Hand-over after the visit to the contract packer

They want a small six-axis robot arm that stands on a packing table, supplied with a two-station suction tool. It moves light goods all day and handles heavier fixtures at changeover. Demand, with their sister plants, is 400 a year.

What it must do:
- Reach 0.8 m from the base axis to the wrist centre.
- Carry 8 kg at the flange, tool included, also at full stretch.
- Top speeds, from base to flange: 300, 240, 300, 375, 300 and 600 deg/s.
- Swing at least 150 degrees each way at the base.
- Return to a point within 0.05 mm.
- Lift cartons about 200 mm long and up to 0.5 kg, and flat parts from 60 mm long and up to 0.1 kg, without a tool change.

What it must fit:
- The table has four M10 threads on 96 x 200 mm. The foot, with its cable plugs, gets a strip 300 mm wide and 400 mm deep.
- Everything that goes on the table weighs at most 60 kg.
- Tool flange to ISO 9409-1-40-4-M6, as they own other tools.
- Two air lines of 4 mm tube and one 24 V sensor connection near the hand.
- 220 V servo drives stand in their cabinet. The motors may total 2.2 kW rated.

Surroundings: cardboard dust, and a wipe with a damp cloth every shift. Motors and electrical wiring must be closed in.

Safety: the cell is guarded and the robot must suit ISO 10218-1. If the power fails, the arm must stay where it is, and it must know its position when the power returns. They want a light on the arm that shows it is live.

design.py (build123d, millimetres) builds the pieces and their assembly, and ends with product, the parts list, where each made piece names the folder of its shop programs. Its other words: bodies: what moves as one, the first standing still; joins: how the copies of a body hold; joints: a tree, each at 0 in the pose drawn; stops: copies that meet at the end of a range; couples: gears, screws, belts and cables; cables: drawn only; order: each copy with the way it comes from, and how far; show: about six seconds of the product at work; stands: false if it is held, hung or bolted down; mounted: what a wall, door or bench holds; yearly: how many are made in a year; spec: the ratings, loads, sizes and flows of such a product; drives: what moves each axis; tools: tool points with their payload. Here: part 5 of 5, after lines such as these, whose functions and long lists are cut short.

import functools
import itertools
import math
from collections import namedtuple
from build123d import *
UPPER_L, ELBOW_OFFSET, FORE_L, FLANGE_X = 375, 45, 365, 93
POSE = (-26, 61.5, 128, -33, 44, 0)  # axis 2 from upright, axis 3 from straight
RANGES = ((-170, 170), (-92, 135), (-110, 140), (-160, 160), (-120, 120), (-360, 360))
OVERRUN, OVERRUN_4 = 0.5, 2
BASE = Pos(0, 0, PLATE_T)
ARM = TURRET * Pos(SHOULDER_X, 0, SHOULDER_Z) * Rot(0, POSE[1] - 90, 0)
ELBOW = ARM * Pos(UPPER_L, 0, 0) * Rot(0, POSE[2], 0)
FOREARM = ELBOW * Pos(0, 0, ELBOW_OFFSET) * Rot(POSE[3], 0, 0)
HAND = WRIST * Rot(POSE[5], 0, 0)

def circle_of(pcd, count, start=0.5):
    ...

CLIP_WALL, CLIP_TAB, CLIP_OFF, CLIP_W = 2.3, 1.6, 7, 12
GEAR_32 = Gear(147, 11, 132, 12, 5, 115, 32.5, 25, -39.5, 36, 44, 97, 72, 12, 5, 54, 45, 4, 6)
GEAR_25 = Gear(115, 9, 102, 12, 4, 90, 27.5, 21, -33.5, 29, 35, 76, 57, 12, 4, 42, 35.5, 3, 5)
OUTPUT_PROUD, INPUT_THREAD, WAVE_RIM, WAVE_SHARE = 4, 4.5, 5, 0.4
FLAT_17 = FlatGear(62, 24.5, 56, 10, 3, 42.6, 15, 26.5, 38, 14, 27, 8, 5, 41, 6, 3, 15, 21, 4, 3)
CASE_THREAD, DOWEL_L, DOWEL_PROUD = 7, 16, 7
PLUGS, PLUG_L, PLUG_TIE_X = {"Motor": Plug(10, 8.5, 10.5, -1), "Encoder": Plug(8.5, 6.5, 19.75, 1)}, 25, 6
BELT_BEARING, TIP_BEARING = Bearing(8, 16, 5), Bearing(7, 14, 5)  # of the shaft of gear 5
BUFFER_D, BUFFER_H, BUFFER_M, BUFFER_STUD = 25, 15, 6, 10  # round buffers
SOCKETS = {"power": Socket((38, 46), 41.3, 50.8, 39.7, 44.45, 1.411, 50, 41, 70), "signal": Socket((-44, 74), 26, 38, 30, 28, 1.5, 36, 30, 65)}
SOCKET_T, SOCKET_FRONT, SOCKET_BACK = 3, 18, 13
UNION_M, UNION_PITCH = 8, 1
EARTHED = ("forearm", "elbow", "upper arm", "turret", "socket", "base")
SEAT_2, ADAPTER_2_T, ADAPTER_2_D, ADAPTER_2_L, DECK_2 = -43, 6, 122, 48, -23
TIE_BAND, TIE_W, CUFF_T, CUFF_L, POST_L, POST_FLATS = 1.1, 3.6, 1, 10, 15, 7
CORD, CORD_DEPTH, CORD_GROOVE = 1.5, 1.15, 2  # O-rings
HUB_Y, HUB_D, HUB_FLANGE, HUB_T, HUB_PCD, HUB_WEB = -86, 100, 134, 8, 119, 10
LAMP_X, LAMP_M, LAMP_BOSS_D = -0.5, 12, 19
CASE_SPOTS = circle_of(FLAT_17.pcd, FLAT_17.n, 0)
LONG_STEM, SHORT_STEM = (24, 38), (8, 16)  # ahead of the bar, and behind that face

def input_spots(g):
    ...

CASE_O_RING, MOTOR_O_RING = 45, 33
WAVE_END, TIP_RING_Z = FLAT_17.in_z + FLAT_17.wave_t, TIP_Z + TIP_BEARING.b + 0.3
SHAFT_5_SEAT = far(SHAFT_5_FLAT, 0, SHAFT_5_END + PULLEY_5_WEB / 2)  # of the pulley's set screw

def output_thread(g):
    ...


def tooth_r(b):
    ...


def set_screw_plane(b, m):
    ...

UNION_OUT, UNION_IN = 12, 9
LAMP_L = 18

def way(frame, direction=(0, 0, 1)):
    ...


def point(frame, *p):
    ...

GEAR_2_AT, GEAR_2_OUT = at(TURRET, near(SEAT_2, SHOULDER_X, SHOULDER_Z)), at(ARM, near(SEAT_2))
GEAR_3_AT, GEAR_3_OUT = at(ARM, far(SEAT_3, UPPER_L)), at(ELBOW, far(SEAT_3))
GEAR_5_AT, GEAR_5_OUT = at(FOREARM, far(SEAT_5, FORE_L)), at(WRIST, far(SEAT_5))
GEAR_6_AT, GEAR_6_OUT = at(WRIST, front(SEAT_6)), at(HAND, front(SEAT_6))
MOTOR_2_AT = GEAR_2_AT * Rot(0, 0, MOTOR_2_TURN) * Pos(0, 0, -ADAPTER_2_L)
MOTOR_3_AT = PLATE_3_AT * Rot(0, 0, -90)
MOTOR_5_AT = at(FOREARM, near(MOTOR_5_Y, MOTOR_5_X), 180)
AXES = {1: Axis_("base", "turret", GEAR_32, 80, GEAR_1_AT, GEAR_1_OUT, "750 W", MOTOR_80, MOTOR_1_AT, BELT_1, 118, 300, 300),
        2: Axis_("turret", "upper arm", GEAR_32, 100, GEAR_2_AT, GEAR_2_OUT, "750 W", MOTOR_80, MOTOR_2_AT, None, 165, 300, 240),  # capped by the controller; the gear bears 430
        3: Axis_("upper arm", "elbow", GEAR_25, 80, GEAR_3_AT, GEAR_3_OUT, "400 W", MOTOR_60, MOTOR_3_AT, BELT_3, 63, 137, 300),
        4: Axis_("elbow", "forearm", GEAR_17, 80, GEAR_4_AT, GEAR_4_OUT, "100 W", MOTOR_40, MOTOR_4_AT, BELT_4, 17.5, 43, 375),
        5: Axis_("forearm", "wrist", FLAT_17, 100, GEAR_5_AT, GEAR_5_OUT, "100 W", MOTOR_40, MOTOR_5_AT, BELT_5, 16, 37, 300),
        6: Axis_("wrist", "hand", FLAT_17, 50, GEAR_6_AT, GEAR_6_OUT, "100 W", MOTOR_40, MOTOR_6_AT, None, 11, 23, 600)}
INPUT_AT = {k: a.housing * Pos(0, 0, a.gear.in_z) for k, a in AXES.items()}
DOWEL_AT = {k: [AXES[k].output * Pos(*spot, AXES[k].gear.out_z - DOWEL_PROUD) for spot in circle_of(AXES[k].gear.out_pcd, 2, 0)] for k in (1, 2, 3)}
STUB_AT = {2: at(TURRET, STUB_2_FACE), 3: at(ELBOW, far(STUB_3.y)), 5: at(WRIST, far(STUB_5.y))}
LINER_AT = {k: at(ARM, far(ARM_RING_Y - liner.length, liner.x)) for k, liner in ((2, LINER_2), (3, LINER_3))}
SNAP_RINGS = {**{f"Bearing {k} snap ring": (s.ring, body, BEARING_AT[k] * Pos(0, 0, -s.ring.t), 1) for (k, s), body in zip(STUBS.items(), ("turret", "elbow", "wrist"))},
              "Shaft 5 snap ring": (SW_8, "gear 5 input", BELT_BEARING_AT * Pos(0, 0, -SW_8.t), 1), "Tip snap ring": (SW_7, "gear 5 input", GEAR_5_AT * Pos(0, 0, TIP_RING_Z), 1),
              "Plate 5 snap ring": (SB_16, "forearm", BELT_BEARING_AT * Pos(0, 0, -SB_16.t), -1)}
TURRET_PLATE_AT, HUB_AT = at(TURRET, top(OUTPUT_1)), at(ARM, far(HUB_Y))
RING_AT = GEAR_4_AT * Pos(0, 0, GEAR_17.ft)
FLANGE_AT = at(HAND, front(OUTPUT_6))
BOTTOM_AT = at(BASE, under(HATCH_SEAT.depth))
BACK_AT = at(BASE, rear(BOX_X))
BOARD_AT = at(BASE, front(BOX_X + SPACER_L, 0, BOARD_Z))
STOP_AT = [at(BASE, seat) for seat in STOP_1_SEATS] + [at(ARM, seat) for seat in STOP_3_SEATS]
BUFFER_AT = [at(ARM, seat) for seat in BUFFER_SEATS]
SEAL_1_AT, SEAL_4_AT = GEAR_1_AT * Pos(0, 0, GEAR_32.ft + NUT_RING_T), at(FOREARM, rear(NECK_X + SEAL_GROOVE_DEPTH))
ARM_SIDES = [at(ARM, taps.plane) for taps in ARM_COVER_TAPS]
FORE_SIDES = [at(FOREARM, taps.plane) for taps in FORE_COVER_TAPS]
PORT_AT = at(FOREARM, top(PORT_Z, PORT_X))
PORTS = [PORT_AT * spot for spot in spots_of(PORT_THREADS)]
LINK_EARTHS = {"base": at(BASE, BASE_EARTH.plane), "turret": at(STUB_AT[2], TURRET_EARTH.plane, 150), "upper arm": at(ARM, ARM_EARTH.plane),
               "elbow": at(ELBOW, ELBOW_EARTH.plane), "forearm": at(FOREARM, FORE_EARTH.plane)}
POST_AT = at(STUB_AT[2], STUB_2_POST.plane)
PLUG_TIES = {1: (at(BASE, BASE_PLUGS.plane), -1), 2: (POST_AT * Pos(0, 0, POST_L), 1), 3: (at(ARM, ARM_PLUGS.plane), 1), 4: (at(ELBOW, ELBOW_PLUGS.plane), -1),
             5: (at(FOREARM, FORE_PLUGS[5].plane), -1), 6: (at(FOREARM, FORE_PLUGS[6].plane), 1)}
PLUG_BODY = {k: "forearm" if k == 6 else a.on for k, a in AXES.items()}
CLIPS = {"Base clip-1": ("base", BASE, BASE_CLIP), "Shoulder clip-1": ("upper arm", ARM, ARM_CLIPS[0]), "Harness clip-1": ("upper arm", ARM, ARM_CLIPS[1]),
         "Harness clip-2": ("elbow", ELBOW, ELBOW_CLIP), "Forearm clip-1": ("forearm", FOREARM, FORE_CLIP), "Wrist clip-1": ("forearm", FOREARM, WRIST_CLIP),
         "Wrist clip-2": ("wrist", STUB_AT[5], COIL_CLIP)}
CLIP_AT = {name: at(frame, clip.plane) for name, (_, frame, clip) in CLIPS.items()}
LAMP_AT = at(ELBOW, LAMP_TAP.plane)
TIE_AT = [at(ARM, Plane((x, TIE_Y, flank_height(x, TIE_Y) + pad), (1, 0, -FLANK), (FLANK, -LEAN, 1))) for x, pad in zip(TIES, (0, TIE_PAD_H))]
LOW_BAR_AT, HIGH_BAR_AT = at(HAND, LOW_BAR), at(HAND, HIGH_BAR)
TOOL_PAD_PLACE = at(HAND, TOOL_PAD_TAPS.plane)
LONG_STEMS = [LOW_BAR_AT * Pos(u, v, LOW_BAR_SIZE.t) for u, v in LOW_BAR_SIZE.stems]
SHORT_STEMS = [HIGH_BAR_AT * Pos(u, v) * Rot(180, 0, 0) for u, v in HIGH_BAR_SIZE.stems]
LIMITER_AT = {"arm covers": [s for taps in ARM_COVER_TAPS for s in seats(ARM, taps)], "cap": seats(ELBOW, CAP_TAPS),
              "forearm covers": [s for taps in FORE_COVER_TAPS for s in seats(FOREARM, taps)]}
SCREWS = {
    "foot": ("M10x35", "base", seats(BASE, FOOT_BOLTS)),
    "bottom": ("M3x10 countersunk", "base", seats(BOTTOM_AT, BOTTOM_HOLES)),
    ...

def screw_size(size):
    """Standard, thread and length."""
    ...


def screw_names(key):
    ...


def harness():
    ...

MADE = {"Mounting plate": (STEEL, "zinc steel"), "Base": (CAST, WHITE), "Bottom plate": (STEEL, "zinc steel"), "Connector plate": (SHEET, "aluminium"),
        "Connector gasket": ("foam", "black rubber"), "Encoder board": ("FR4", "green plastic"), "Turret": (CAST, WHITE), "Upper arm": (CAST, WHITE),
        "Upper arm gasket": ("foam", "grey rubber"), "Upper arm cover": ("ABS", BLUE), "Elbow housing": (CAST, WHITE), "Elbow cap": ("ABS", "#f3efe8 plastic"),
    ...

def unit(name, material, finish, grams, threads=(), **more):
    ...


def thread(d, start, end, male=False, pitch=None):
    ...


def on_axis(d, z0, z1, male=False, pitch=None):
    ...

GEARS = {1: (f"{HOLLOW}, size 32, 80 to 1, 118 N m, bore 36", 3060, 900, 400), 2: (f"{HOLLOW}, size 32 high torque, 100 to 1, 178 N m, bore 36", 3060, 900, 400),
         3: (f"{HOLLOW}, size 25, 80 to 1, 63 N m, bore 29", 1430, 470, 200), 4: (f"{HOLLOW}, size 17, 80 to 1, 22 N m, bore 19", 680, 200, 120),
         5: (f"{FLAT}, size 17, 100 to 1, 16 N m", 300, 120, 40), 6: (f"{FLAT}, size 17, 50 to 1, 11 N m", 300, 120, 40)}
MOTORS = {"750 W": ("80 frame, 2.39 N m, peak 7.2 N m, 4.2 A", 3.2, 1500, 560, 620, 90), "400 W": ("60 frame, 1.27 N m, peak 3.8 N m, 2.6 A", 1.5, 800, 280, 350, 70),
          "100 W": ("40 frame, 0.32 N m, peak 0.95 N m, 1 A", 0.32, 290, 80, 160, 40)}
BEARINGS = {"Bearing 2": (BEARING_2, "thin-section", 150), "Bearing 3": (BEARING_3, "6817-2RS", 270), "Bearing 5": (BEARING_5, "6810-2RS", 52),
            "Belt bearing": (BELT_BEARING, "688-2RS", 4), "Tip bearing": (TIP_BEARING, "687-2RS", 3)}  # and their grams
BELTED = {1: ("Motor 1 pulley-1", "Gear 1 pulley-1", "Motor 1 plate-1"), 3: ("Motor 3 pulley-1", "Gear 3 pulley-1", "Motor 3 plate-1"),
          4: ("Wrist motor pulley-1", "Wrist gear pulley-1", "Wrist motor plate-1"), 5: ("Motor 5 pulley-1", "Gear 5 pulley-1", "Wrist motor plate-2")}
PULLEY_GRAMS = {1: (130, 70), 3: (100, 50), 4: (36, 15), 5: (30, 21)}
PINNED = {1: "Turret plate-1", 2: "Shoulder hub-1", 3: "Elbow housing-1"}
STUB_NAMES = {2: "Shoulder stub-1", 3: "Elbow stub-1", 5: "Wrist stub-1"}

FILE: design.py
def bought_pieces():
    pieces = {f"Screw {size}": {"bought": "{} M{}x{}".format(*screw_size(size)), "finish": "zinc steel" if size in ("M10x35", "M5x20") else "blackened steel"}
              for size, _, _ in SCREWS.values()}
    for k, (name, housing, output, shaft) in GEARS.items():
        g = AXES[k].gear
        pieces[f"Gear {k} housing"] = unit(name, "alloy steel", "blackened steel" if k == 6 else "grey steel", housing,
                                           [thread(g.m, (*p, 0), (*p, CASE_THREAD)) for p in CASE_SPOTS if k == 5])
        pieces[f"Gear {k} output"] = unit(name, "bearing steel", "bright steel", output,
                                          [thread(g.out_m, (*p, g.out_z), (*p, g.out_z - output_thread(g))) for p in circle_of(g.out_pcd, g.out_n)])
        pieces[f"Gear {k} input"] = unit(name, "alloy steel", "bright steel", shaft,
                                         [thread(g.in_m, (*p, g.in_z), (*p, WAVE_END if g is FLAT_17 else g.in_z + INPUT_THREAD)) for p in input_spots(g)])
    for watts, (rating, brake, *grams) in MOTORS.items():
        name = f"AC servo motor 220 V {watts}, {rating}, with shaft seal, flexing leads, 24 V brake of {brake} N m and 23 bit multi-turn encoder"
        for part, material, finish, mass in zip(("stator", "rotor", "brake", "encoder"), ("aluminium", "steel", "steel", "plastic"),
                                                ("black paint", "bright steel", "dark grey paint", "#b02a22 plastic"), grams):
            pieces[f"Motor {watts} {part}"] = unit(name, material, finish, mass)
    for name, rating, grams in zip(PLUGS, ("3 mm pitch, 600 V, 8.5 A", "2 mm pitch, 100 V, 3 A"), (4, 2)):
        pieces[f"{name} plug"] = unit(f"latching wire-to-wire plug and socket, 2 x 3 crimp contacts, {rating}", "PA6", "black plastic", grams)
    for name, (_, _, clip) in CLIPS.items():
        pieces[name[:-2]] = unit(f"rubber-lined steel P-clip {clip.d} mm, band {CLIP_W} wide, M{clip.m}", "steel", "zinc steel", round(3 + clip.d / 3))
    for name, (ring, _, _, outward) in SNAP_RINGS.items():
        size = f"for shafts, SW {math.ceil(ring.groove * 1.015)}" if outward > 0 else f"for bores, SB {math.floor(ring.groove)}"
        pieces[name] = unit(f"lugless snap ring {size}, {ring.t} thick", "spring steel", "blackened steel", round(ring.groove * ring.t * ring.b / 40, 1), flexible=True)
    for name, inside in (("Case", CASE_O_RING), ("Motor", MOTOR_O_RING)):
        pieces[f"{name} O-ring"] = unit(f"O-ring {inside} x {CORD}, NBR", "rubber NBR", "black rubber", round(inside / 150, 1))
    for k, (driving, driven, _) in BELTED.items():
        b, m, g = AXES[k].belt, AXES[k].size, AXES[k].gear
        name, hole = f"timing pulley HTD {b.pitch}M, {b.teeth} teeth, {b.width} mm belt", set_screw_plane(b, m).origin
        pieces[driving[:-2]] = unit(f"{name}, bore {m.shaft}, keyway", "aluminium 6061", "aluminium", PULLEY_GRAMS[k][0],
                                    [thread(4, (0, m.shaft / 2, hole.Z), (0, b.hub / 2, hole.Z))])
        set_screw = [thread(3, *[(0, y, SHAFT_5_SEAT.origin.Z) for y in (BELT_BEARING.d / 2, tooth_r(b))])] if k == 5 else ()
        pieces[driven[:-2]] = unit(f"{name}, no flanges, " + (f"bore {BELT_BEARING.d}, recessed to order" if k == 5 else f"bore {g.bore}, recessed and drilled to order"),
                                   "aluminium 6061", "aluminium", PULLEY_GRAMS[k][1], set_screw)
        length = b.teeth * b.pitch + 2 * b.centres
        pieces[f"Belt {k}"] = unit(f"timing belt round-tooth {b.pitch} mm, {b.width} wide, endless, {length} long, {length // b.pitch} teeth", "rubber", "black rubber",
                                   round(length * b.width * b.pitch / 1470), flexible=True)
    for name, (b, number, grams) in BEARINGS.items():
        for part, share in (("inner ring", 0.41), ("outer ring", 0.49), ("balls", 0.1)):
            pieces[f"{name} {part}"] = unit(f"sealed ball bearing {number}, {b.d} x {b.od} x {b.b}", "bearing steel", "ground steel", round(grams * share, 1))
    for name, seat in (("Hub", HUB_D), ("Adapter", ADAPTER_2_D)):
        pieces[f"{name} O-ring"] = unit(f"O-ring {seat - 3} x {CORD}, NBR", "rubber NBR", "black rubber", round(seat / 150, 1))
    # The connectors' pins are left out
    for (name, s), rating, grams in zip(SOCKETS.items(), ("MIL-DTL-5015 28-21, 37 pins, 500 V, 13 A", "M28, 26 pins, 60 V, 3 A"), ((95, 190), (55, 95))):
        pieces[f"{name.title()} socket"] = unit(f"keyed circular flange socket {rating}", "aluminium", "aluminium", grams[0],
                                                [on_axis(s.thread, 6, SOCKET_FRONT, True, s.pitch)])
        pieces[f"{name.title()} plug"] = unit(f"keyed circular cable plug {rating}", "aluminium", "aluminium", grams[1], [on_axis(s.thread, 8, SOCKET_FRONT, False, s.pitch)])
    for name, (ahead, behind) in (("Long", LONG_STEM), ("Short", SHORT_STEM)):
        pieces[f"{name} stem"] = unit(f"suction cup stem M8 x 1, {ahead + behind} long, M5 ports", "brass", "nickel", round(0.3 * (ahead + behind)),
                                      [on_axis(UNION_M, 0, -8, True, UNION_PITCH), on_axis(5, ahead, ahead - 6), on_axis(5, -behind, 6 - behind)])
    lamp, in_wall = "panel indicator lamp M12 x 1, LED, 24 V DC, green", [on_axis(UNION_M, 0, -UNION_IN, True, UNION_PITCH)]
    return pieces | {
        "Foot dowel": {"bought": "ISO2338 6x16"}, "Neck dowel": {"bought": "ISO2338 4x10"}, "Tool dowel": {"bought": "ISO2338 6x10"},
        **{f"{name} dowel": unit(f"hardened diamond locating pin {g.dowel} x {DOWEL_L}, ground press-fit shank p6, head {DOWEL_PROUD} long", "steel", "ground steel", grams)
           for name, g, grams in (("Output", GEAR_32, 3), ("Elbow", GEAR_25, 2))},
        "Stop pin": {"bought": "ISO2338 5x14"},
        "Air union": unit("push-in bulkhead union M8 x 1, 4 mm tube, 10 bar", "brass", "nickel", 7, in_wall),
        "User socket": unit("two-part panel socket M8, 8 pins, 30 V, 1.5 A, whose insert latches in from behind", "brass", "nickel", 7, in_wall),
        "Union nut": unit("bulkhead nut M8 x 1, 11 across flats, 3 thick", "brass", "nickel", 1.4, [on_axis(UNION_M, 0, 3, False, UNION_PITCH)]),
        "Earth terminal": unit("crimp ring terminal M4, 0.5 to 1.5 mm2", "copper", "tin", 0.7), "Earth nut": {"bought": "ISO10511 M4"}, "Roof washer": {"bought": "ISO7089 M6"},
        "Cable post": unit("hexagon standoff M4 x 15, male-female, 7 across flats", "brass", "brass", 5, [on_axis(4, POST_L, POST_L - 8), on_axis(4, 0, -6, True)]),
        "Cable tie": unit("cable tie 3.6 x 150, screw eye M4", "PA6", "black plastic", 0.9, flexible=True),
        **{f"{name} tie": unit("cable tie 3.6 x 140", "PA6", "black plastic", 0.6, flexible=True) for name in ("Bundle", "Stub")},
        "Harness cuff": unit("chloroprene binding sleeve, 16 bore, 1 wall, 10 long", "rubber CR", "black rubber", 0.8),
        "Cover sleeve": unit("flanged compression limiter for M3, 5 x 4, flange 6.5", "brass", "brass", 0.5),
        "Shaft seal": unit("rotary shaft seal 10 x 14 x 3, FKM", "rubber FKM", "brown rubber", 0.6),
        "Board spacer": unit("round spacer 3.2 x 6 x 5", "aluminium", "aluminium", 0.3),
        "Cap seal": unit("self-adhesive closed-cell foam strip 5 x 3, 95 long", "foam", "grey rubber", 0.2),
        "Stop buffer": unit("self-adhesive polyurethane pad 20 x 10 x 6, 90 Shore A", "polyurethane", "white plastic", 1.4),
        "Arm buffer": unit("polyurethane stop buffer 25 x 15 with M6 x 10 stud", "polyurethane", "black rubber", 14, [on_axis(BUFFER_M, 0, -BUFFER_STUD, True)]),
        "Tie mount": unit("self-adhesive tie mount 14 x 14 with cable tie", "PA6", "white plastic", 0.6),
        "Lamp": unit(lamp, "brass", "chrome", 12, [on_axis(LAMP_M, 0, -LAMP_L, True, 1)]), "Lamp lens": unit(lamp, "PC", "#19d98c plastic", 0.4),
        "Reducing Y fitting": unit("push-in Y fitting, 6 mm to 2 x 4 mm tube", "PBT", "black plastic", 6),
        "Y fitting": unit("push-in Y fitting, 4 mm to 2 x 4 mm tube", "PBT", "black plastic", 5),
        "Dust seal 1": unit("V-ring seal V-120L, NBR", "rubber NBR", "black rubber", 14), "Dust seal 4": unit("V-ring seal V-80A, NBR", "rubber NBR", "black rubber", 11),
        "Large cup": unit("suction cup 20 mm, flat, nitrile, M5 male, 11 N", "rubber NBR", "black rubber", 3, [on_axis(5, 0, -5, True)]),
        "Small cup": unit("suction cup 10 mm, deep, nitrile, M5 male, 2.6 N", "rubber NBR", "black rubber", 1.2, [on_axis(5, 0, -5, True)]),
        "Tube elbow": unit("push-in elbow M5, 4 mm tube", "PBT", "black plastic", 4, [on_axis(5, 0, -4, True)])}


def several(name, *numbers):
    return [f"{name}-{n}" for n in numbers]


def gear(k):
    return [f"Gear {k} {part}-1" for part in ("housing", "output", "input")]


def motor(k):
    number = sum(a.motor == AXES[k].motor for j, a in AXES.items() if j <= k)
    return [f"Motor {AXES[k].motor} {part}-{number}" for part in ("stator", "rotor", "brake", "encoder")]


def bearing(name):
    return [f"{name} {part}-1" for part in ("inner ring", "outer ring", "balls")]


def plugs(k):
    return [f"{name} plug-{k}" for name in PLUGS]


def output_dowels_of(k):
    return several("Elbow dowel", 1, 2) if k == 3 else several("Output dowel", 2 * k - 1, 2 * k)


def terminal(link):
    return f"Earth terminal-{list(LINK_EARTHS).index(link) + len(EARTHED) + 1}"


def limiters(key):
    before = sum(len(feet) for feet in list(LIMITER_AT.values())[:list(LIMITER_AT).index(key)])
    return several("Cover sleeve", *range(before + 1, before + len(LIMITER_AT[key]) + 1))


def halves(names):
    return names[:len(names) // 2], names[len(names) // 2:]


def bodies():
    links = {"base": ["Base-1"],
             "turret": ["Turret-1", "Turret plate-1", "Cable sleeve 1-1", "Motor 2 adapter-1", "Adapter O-ring-1", "Stub tie-1", "Harness cuff-1", "Bundle tie-1", "Cable post-1"],
             "upper arm": ["Upper arm-1", "Shoulder hub-1", "Hub O-ring-1", "Bearing 2 liner-1", "Bearing 3 liner-1", *several("Stop buffer", 3, 4),
                           *several("Arm buffer", 1, 2, 3), *[c for name in ("Upper arm gasket", "Upper arm cover", "Tie mount") for c in several(name, 1, 2)]],
             "elbow": ["Elbow housing-1", "Elbow cap-1", "Elbow plate-1", "Lamp-1", "Lamp lens-1", "Seal ring-1", "Stop pin-1", *several("Cap seal", 1, 2)],
             "forearm": ["Forearm-1", "Neck-1", "Neck dowel-1", "Dust seal 4-1", "Cable sleeve 4-1", "Port block-1", "User socket-1", *several("Air union", 3, 4),
                         "Gear 5 plate-1", "Shaft seal-1", "Case O-ring-1", *bearing("Belt bearing")[1:],
                         "Reducing Y fitting-1", "Y fitting-1", *several("Forearm gasket", 1, 2), *several("Forearm cover", 1, 2)],
             "wrist": ["Wrist body-1", "Motor 6 adapter-1", "Case O-ring-2", "Motor O-ring-1", *bearing("Tip bearing")[1:]],
             "hand": ["Tool flange-1", "Tool bracket-1", "Tool dowel-1", "Tool pad-1", "Long cup bar-1", "Short cup bar-1", *several("Long stem", 1, 2),
                      *several("Short stem", 1, 2),
                      *several("Large cup", 1, 2), *several("Small cup", 1, 2), *several("Tube elbow", 1, 2, 3, 4)]}
    for k, a in AXES.items():
        (housing, output, shaft), (stator, rotor, brake, encoder) = gear(k), motor(k)
        links[a.on] += [housing, stator, brake, encoder] + ([BELTED[k][2], f"Belt {k}-1"] if a.belt else [])
        links[PLUG_BODY[k]] += [*plugs(k), f"Cable tie-{k}"]
        links[a.moves] += [output] + (output_dowels_of(k) if k in DOWEL_AT else [])
        links[f"gear {k} input"] = [shaft, BELTED[k][1]] if a.belt else [shaft, f"Coupling {k}-1", rotor]
        if a.belt:
            links[f"motor {k} rotor"] = [rotor, BELTED[k][0]]
    links["gear 5 input"] += ["Gear 5 shaft-1", bearing("Belt bearing")[0], bearing("Tip bearing")[0]]
    for k, inner, outer in ((2, "turret", "upper arm"), (3, "elbow", "upper arm"), (5, "wrist", "forearm")):
        pressed, floating, balls = bearing(f"Bearing {k}")
        links[inner] += [STUB_NAMES[k], pressed, balls]  # a bearing's balls go with its pressed ring
        links[outer].append(floating)
    for link in LINK_EARTHS:
        links[link].append(terminal(link))
    for key, (_, body, _) in SCREWS.items():
        links[body] += screw_names(key) + (limiters(key) if key in LIMITER_AT else [key] if key in CLIPS else [])
    for name, (_, body, _, _) in SNAP_RINGS.items():
        links[body].append(f"{name}-1")
    return links


def hinge(name, a, moves, frame, **more):
    return {"name": name, "type": "hinge", "on": a.on, "moves": moves, "at": list(frame.position), "axis": way(frame), **more}


def joints():
    # The ranges are those of the bare robot: while the tool is on, its bars and tubes leave axes 4 to 6 less
    found = []
    for (k, a), pose, (low, high) in zip(AXES.items(), POSE, RANGES):
        axis = a.housing * Rot(180 * (k == 2), 0, 0)
        found += [hinge(f"axis {k}", a, a.moves, axis, range=[low - pose, high - pose]), hinge(f"gear {k} input", a, f"gear {k} input", axis)]
        if a.belt:
            found.append(hinge(f"motor {k} rotor", a, f"motor {k} rotor", a.motor_at))
    return found


def stops():
    """What meets just beyond each end of a range."""
    pairs = {1: [("Turret-1", f"Stop buffer-{n}") for n in (2, 1)], 2: [("Turret-1", f"Arm buffer-{n}") for n in (1, 2)],
             3: [("Elbow housing-1", "Arm buffer-3"), ("Elbow housing-1", "Stop buffer-3")], 4: [("Neck-1", "Stop pin-1")] * 2}
    return [{"joint": f"axis {k}", "at": limit + side * (OVERRUN_4 if k == 4 else OVERRUN) - POSE[k - 1], "between": list(pair)}
            for k, ends in pairs.items() for limit, side, pair in zip(RANGES[k - 1], (-1, 1), ends)]


def couples():
    gears = [{"follows": f"gear {k} input", "drive": f"axis {k}", "ratio": -a.ratio, "between": [gear(k)[2], gear(k)[1]], "unit": True} for k, a in AXES.items()]
    return gears + [{"follows": f"motor {k} rotor", "drive": f"gear {k} input", "between": list(BELTED[k][:2]), "belt": f"Belt {k}-1"} for k in BELTED]


def put(what, frame=None, direction=(0, 0, 1), travel=40):
    what = [what] if isinstance(what, str) else what
    return {"put": what} if frame is None else {"put": what, "from": way(frame, direction), "travel": travel}


def fix(*keys):
    """Screws go in along their own axes."""
    return [put(screw_names(key), SCREWS[key][2][0], travel=screw_size(SCREWS[key][0])[2] + 8) for key in keys]


def opened(name):
    return {"put": [name], "in_place": "opened"}


def group(name, steps, frame, direction, travel):
    return [{"group": name, "steps": steps}, put(f"@{name}", frame, direction, travel)]


INWARD = (0, 0, -1)


def tied(*names):
    return {"put": list(names), "in_place": "tied"}


def geared(k):
    """A gear with its pulley or coupling."""
    return [put(gear(k)), put(BELTED[k][1] if k in BELTED else f"Coupling {k}-1", INPUT_AT[k], INWARD), *fix(f"input {k}")]


def pinned(k):
    return put(output_dowels_of(k), AXES[k].output, INWARD, 15)


def plugged(k):
    """A motor's leads are plugged to the harness, and the plugs tied."""
    return [*[put(plug, PLUG_TIES[k][0], travel=10) for plug in plugs(k)], tied(f"Cable tie-{k}"), *fix(f"tie {k}")]


def clipped(*names):
    return [step for name in names for step in (put(name, CLIP_AT[name], travel=10), *fix(name))]


def earthed(link):
    return [put(terminal(link), LINK_EARTHS[link], travel=10), *fix(f"{link} earth")]


def powered(k):
    """A motor with its plate and pulley."""
    frame = AXES[k].motor_at
    return [put(motor(k)), put(BELTED[k][2], frame), *fix(f"motor {k}"), put(BELTED[k][0], frame), *fix(f"pulley {k}")]


def belted(k):
    return {"put": [f"Belt {k}-1"], "in_place": "wound"}


def supported(k):
    """Stub and bearing, from the far side."""
    frame = STUB_AT[k]
    steps = [put(STUB_NAMES[k]), put(bearing(f"Bearing {k}"), frame, INWARD, 30), opened(f"Bearing {k} snap ring-1")]
    return [*group(f"stub {k}", steps, frame, (0, 0, 1), 80), *fix(f"stub {k}")]


def covered(link, sides, key):
    return [step for n, side, sleeves, names in zip((1, 2), sides, halves(limiters(key)), halves(screw_names(key)))
            for step in (put(f"{link} gasket-{n}", side), *group(f"{link} cover {n}", [put(f"{link} cover-{n}"), put(sleeves, side, travel=30)], side, (0, 0, 1), 40),
                         put(names, side, travel=30))]

def order():
    # The harness is made up on the connector plate. Its far ends are slim plugs, ring terminals and bare tubes, which pass every bore one after the other
    ahead, behind, studs = (1, 0, 0), (-1, 0, 0), range(1, len(EARTHED) + 1)
    connectors = [put("Connector plate-1"), put(["Power socket-1", "Signal socket-1"], BACK_AT), *fix("sockets", "earth"), put(several("Air union", 1, 2), BACK_AT),
                  put(several("Union nut", 1, 2), BOARD_AT), put(several("Earth terminal", *studs), BOARD_AT), put(several("Earth nut", *studs), BOARD_AT),
                  put(several("Board spacer", 1, 2, 3, 4), BOARD_AT), put("Encoder board-1", BOARD_AT), *fix("board"), put("Connector gasket-1", BOARD_AT)]
    turret = [*geared(1), put("Nut ring-1", BASE), *fix("keepers 1"), put("Dust seal 1-1", BASE),
              *group("turret plate", [put("Turret plate-1"), pinned(1)], BASE, (0, 0, 1), 40), *fix("output 1"),
              put("Cable sleeve 1-1", BASE, travel=110), *fix("sleeve 1"), put("Turret-1", BASE, travel=60), *fix("turret")]
    base = [put("Base-1"), *[put(f"Stop buffer-{n}", STOP_AT[n - 1], travel=10) for n in (1, 2)], *group("turret", turret, BASE, (0, 0, 1), 90), *fix("gear 1"),
            *group("motor 1", powered(1), BASE, INWARD, 200), belted(1), put(several("Roof washer", 1, 2, 3, 4), BASE, travel=15), *fix("roof"),
            # with one hand in the hatch and one in the empty drum, the harness goes in at the back and up through sleeve 1
            *group("connectors", connectors, BACK_AT, (0, 0, 1), 40), *fix("back"), *clipped("Base clip-1"), *earthed("base"), *plugged(1),
            put("Bottom plate-1", BOTTOM_AT), *fix("bottom")]
    arm = [put("Upper arm-1"), put(["Bearing 2 liner-1", "Bearing 3 liner-1"], LINER_AT[2]),
           *[put(f"Arm buffer-{n + 1}", seat, travel=20) for n, seat in enumerate(BUFFER_AT)], put(several("Stop buffer", 3, 4), STOP_AT[2], travel=10)]
    drive_2 = [*geared(2), put("Motor 2 adapter-1", GEAR_2_AT, INWARD, 70), opened("Adapter O-ring-1")]
    drive_4 = [*geared(4), *group("ring", [put("Seal ring-1"), put("Stop pin-1", RING_AT, travel=15)], RING_AT, (0, 0, 1), 30), *fix("keepers 4"),
               *group("neck", [put("Neck-1"), put("Neck dowel-1", FOREARM, ahead), put("Dust seal 4-1", SEAL_4_AT)], FOREARM, ahead, 30), *fix("output 4"),
               put("Cable sleeve 4-1", FOREARM, ahead, 120), *fix("sleeve 4")]
    plate_5 = [put("Gear 5 plate-1"), put(bearing("Belt bearing"), GEAR_5_AT, INWARD, 15), opened("Plate 5 snap ring-1"),
               put(["Shaft seal-1", "Case O-ring-1"], GEAR_5_AT, travel=10)]
    drive_5 = [put(gear(5)), put(bearing("Tip bearing"), GEAR_5_AT, travel=15), put("Gear 5 shaft-1", GEAR_5_AT, INWARD), *fix("input 5"), opened("Tip snap ring-1"),
               *group("plate 5", plate_5, GEAR_5_AT, INWARD, 25), *fix("case 5"), opened("Shaft 5 snap ring-1"), put("Gear 5 pulley-1", GEAR_5_AT, INWARD), *fix("shaft 5")]
    adapter_6 = [put("Motor 6 adapter-1"), put("Case O-ring-2", GEAR_6_AT, travel=10), put("Motor O-ring-1", GEAR_6_AT, INWARD, 10)]
    drive_6 = [*geared(6), *fix("coupling 6"), *group("adapter 6", adapter_6, GEAR_6_AT, INWARD, 40), *fix("case 6"), put(motor(6), GEAR_6_AT, INWARD),
               *fix("motor 6", "access")]
    ports = [put("Port block-1"), put([*several("Air union", 3, 4), "User socket-1"], PORTS[0])]
    forearm = [put("Forearm-1"), put("Wrist body-1", FOREARM, ahead, 130), *group("drive 5", drive_5, GEAR_5_AT, INWARD, 50), *fix("gear 5", "output 5"), *supported(5),
               *group("drive 6", drive_6, GEAR_6_AT, (0, 0, 1), 120), *fix("gear 6"),
               *group("flange", [put("Tool flange-1"), put("Tool dowel-1", FLANGE_AT, travel=15)], FLANGE_AT, (0, 0, 1), 40), *fix("output 6"),
               *clipped("Wrist clip-2", "Wrist clip-1"), *group("motor 5", powered(5), MOTOR_5_AT, (0, 0, 1), 130), belted(5), *fix("plate 5"),
               *group("drive 4", drive_4, FOREARM, behind, 20), *fix("neck")]
    tool = [put("Tool bracket-1"), put("Tool pad-1", TOOL_PAD_PLACE), *fix("tool pad"), put("Long cup bar-1", LOW_BAR_AT), put("Short cup bar-1", HIGH_BAR_AT),
            *fix("long bar", "short bar")]
    for name, cup, places, numbers in (("Long stem", "Large cup", LONG_STEMS, (1, 2)), ("Short stem", "Small cup", SHORT_STEMS, (3, 4))):
        tool += [put(several(name, 1, 2), places[0], travel=70), put(several(cup, 1, 2), places[0], travel=15),
                 put(several("Tube elbow", *numbers), places[0], INWARD, 15)]
    return [put("Mounting plate-1"), put(several("Foot dowel", 1, 2), BASE), *group("base", base, BASE, (0, 0, 1), 40), *fix("foot"),
            *group("drive 2", drive_2, GEAR_2_AT, (0, 0, 1), 110), *fix("gear 2"),
            *group("arm", arm, ARM, ahead, 220), *group("hub", [put("Shoulder hub-1"), pinned(2), opened("Hub O-ring-1")], HUB_AT, INWARD, 60), *fix("output 2", "hub"),
            # the harness is drawn out of the drum and through the stub before motor 2 goes in beside it
            *supported(2), put(motor(2), MOTOR_2_AT, INWARD, 160), *fix("motor 2"), put("Harness cuff-1", STUB_AT[2]), tied("Stub tie-1", "Bundle tie-1"),
            *earthed("turret"), put("Cable post-1", POST_AT, travel=15), *plugged(2),
            # the elbow's dowels would not pass the cheek, so they are pressed in the fork, on an anvil that reaches through the far ear
            put("Elbow housing-1", ARM, ahead, 200), pinned(3), *group("gear 3", geared(3), GEAR_3_AT, INWARD, 60), *fix("gear 3", "output 3"), *supported(3),
            *group("motor 3", powered(3), MOTOR_3_AT, (0, 0, 1), 150), belted(3), *fix("plate 3"),
            *clipped("Shoulder clip-1", "Harness clip-1"), *earthed("upper arm"), *plugged(3),
            *group("forearm", forearm, ELBOW, ahead, 70), *fix("gear 4"), *earthed("elbow"),
            *group("motor 4", powered(4), ELBOW, behind, 140), belted(4), *fix("plate 4"),
            # it goes on through the elbow stub and sleeve 4; the port block's lines are drawn up through its window, and pushed home before it is screwed down
            *clipped("Harness clip-2", "Forearm clip-1"), *earthed("forearm"), *plugged(4), *plugged(5), *plugged(6),
            *group("ports", ports, PORT_AT, (0, 0, 1), 30), *fix("port block"),
            put(["Lamp-1", "Lamp lens-1"], LAMP_AT), put("Elbow plate-1", LAMP_AT), *fix("elbow plate"),
            put(several("Cap seal", 1, 2), ELBOW, behind, 70), *group("cap", [put("Elbow cap-1"), put(limiters("cap"), ELBOW, behind, 70)], ELBOW, behind, 90), *fix("cap"),
            *covered("Upper arm", ARM_SIDES, "arm covers"), *covered("Forearm", FORE_SIDES, "forearm covers"), put(["Power plug-1", "Signal plug-1"], BACK_AT),
            *group("tool", tool, FLANGE_AT, (0, 0, 1), 10), *fix("tool"),
            put(several("Tie mount", 1, 2), TIE_AT[0]), put("Reducing Y fitting-1", FORE_SIDES[0]), put("Y fitting-1", PORT_AT)]


def move(seconds, *angles):
    return {"move": {f"axis {k}": angle for k, angle in zip(AXES, angles)}, "seconds": seconds}


product = {
    "name": "Six-axis table robot, 0.8 m reach, with suction tool",
    "yearly": 400,
    "pieces": {name: {"folder": name.lower().replace(" ", "_"), "material": material, "finish": finish} for name, (material, finish) in MADE.items()} | bought_pieces(),
    "bodies": bodies(),
    # Bottom plate, elbow plate, port block and neck are bedded in flange sealant, the two Y fittings hang on their tubes, and the stub's ties also
    # go round the lines; the joins leave these out
    "joins": [["Neck dowel-1", "Neck-1", "press"], ["Tool dowel-1", "Tool flange-1", "press"], ["Stop pin-1", "Seal ring-1", "press"],
              *[[pin, "Mounting plate-1", "press"] for pin in several("Foot dowel", 1, 2)], *[[pin, link, "press"] for k, link in PINNED.items() for pin in output_dowels_of(k)],
              *[[bearing(f"Bearing {k}")[0], stub, "press"] for k, stub in STUB_NAMES.items()],
              [bearing("Belt bearing")[1], "Gear 5 plate-1", "press"], [bearing("Tip bearing")[1], gear(5)[1], "press"],
              ["Dust seal 1-1", "Gear 1 housing-1", "press"], ["Dust seal 4-1", "Neck-1", "press"],
              ["Shaft seal-1", "Gear 5 plate-1", "press"], *[[f"Bearing {k} liner-1", "Upper arm-1", "glue"] for k in LINER_AT],
              *[[sleeve, f"{link} cover-{n}", "press"] for link, key in (("Upper arm", "arm covers"), ("Forearm", "forearm covers"))
                for n, sleeves in zip((1, 2), halves(limiters(key))) for sleeve in sleeves], *[[sleeve, "Elbow cap-1", "press"] for sleeve in limiters("cap")],
              *[[f"Cable tie-{k}", plug, "tie"] for k in AXES for plug in plugs(k)],
              ["Stub tie-1", "Shoulder stub-1", "tie"], ["Stub tie-1", "Harness cuff-1", "tie"], ["Bundle tie-1", "Shoulder stub-1", "tie"],
              *[[strip, "Elbow housing-1", "glue"] for strip in several("Cap seal", 1, 2)], *[[pad, "Base-1", "glue"] for pad in several("Stop buffer", 1, 2)],
              *[[stuck, "Upper arm-1", "glue"] for stuck in several("Tie mount", 1, 2) + several("Stop buffer", 3, 4)]],
    "joints": joints(),
    "stops": stops(),
    "couples": couples(),
    "drives": [{"joint": f"axis {k}", "by": motor(k)[:2], "rated": a.rated, "peak": a.peak, "speed": a.speed, "brake": True} for k, a in AXES.items()],
    "tools": [{"on": "Tool flange-1", "at": list(point(HAND, FLANGE_X, 0, 0)), "payload_kg": 8}],
    # Supply: all rails come from the controller, which stands apart, through the two plugs on the base.
    #   220 V three-phase from six servo drives, 13 A pins: motors 1 and 2 take 4.2 A (peak 13), motor 3 2.6 A (7.8), motors 4 to 6 1 A (3); orange cables, power socket.
    #   24 V, 2.5 A from six brake relays: each brake has two cores of its motor's orange cable. Without power the springs close it.
    #   5 V, 0.6 A and six RS-485 pairs: signal socket, green cable to the encoder board, and one green cable on to each encoder.
    #   3.6 V from the lithium AA cell on the encoder board keeps the turn counts; a diode bars charging, and 100 ohms limit a short.
    #   A 0.22 F capacitor carries them through a change of the cell, for ten minutes.
    #   24 V, 1 A: from the signal socket, a brown and a blue wire to the lamp, and a grey cable to the user socket on the forearm.
    #   Earth: a green-yellow wire of 1.5 mm2 from the power socket to a stud on the connector plate, and one from a stud of its own to each of base,
    #   turret, upper arm, elbow and forearm. Each terminal holds one wire, and each wire that crosses an axis is clamped before both its terminals.
    #   A core of each orange cable earths its motor's frame; that of motor 6 also the wrist, through the adapter's bare faces.
    #   Fuses and the motors' overload protection are in the controller; each of its 5 V and 24 V outputs limits its current.
    #   The two-channel stop button is on the controller: it takes the torque off the drives and drops the brake relays.
    # Air: two blue tubes run from the unions on the base to those on the port block. Valves and vacuum pump stand outside; the small cups
    #   draw through the first of these lines, the large ones through the pale tube on the arm. The plugs on the board are left out
    "cables": harness(),
    "order": order(),
    "show": [move(0.8, 0, -22, -8, 0, 20, 0), move(1.3, 120, -45, -30, 33, -20, 90), move(0.9, 150, -5, -45, 33, 20, 180), move(0.8, 150, -40, -35, 120, 45, 180),
             move(1.4, -35, -30, -20, -60, -40, -180), move(0.7, 0, -22, -8, 0, 20, 0), move(0.6, 0, 0, 0, 0, 0, 0)],
    "stands": False,
    "mounted": ["Mounting plate-1"],
    "spec": {"grams": 45300, "volts": 220, "watts": 2200},  # an estimate: about 41 kg of robot, with 3.9 kg of plate and 0.6 kg of tool
}
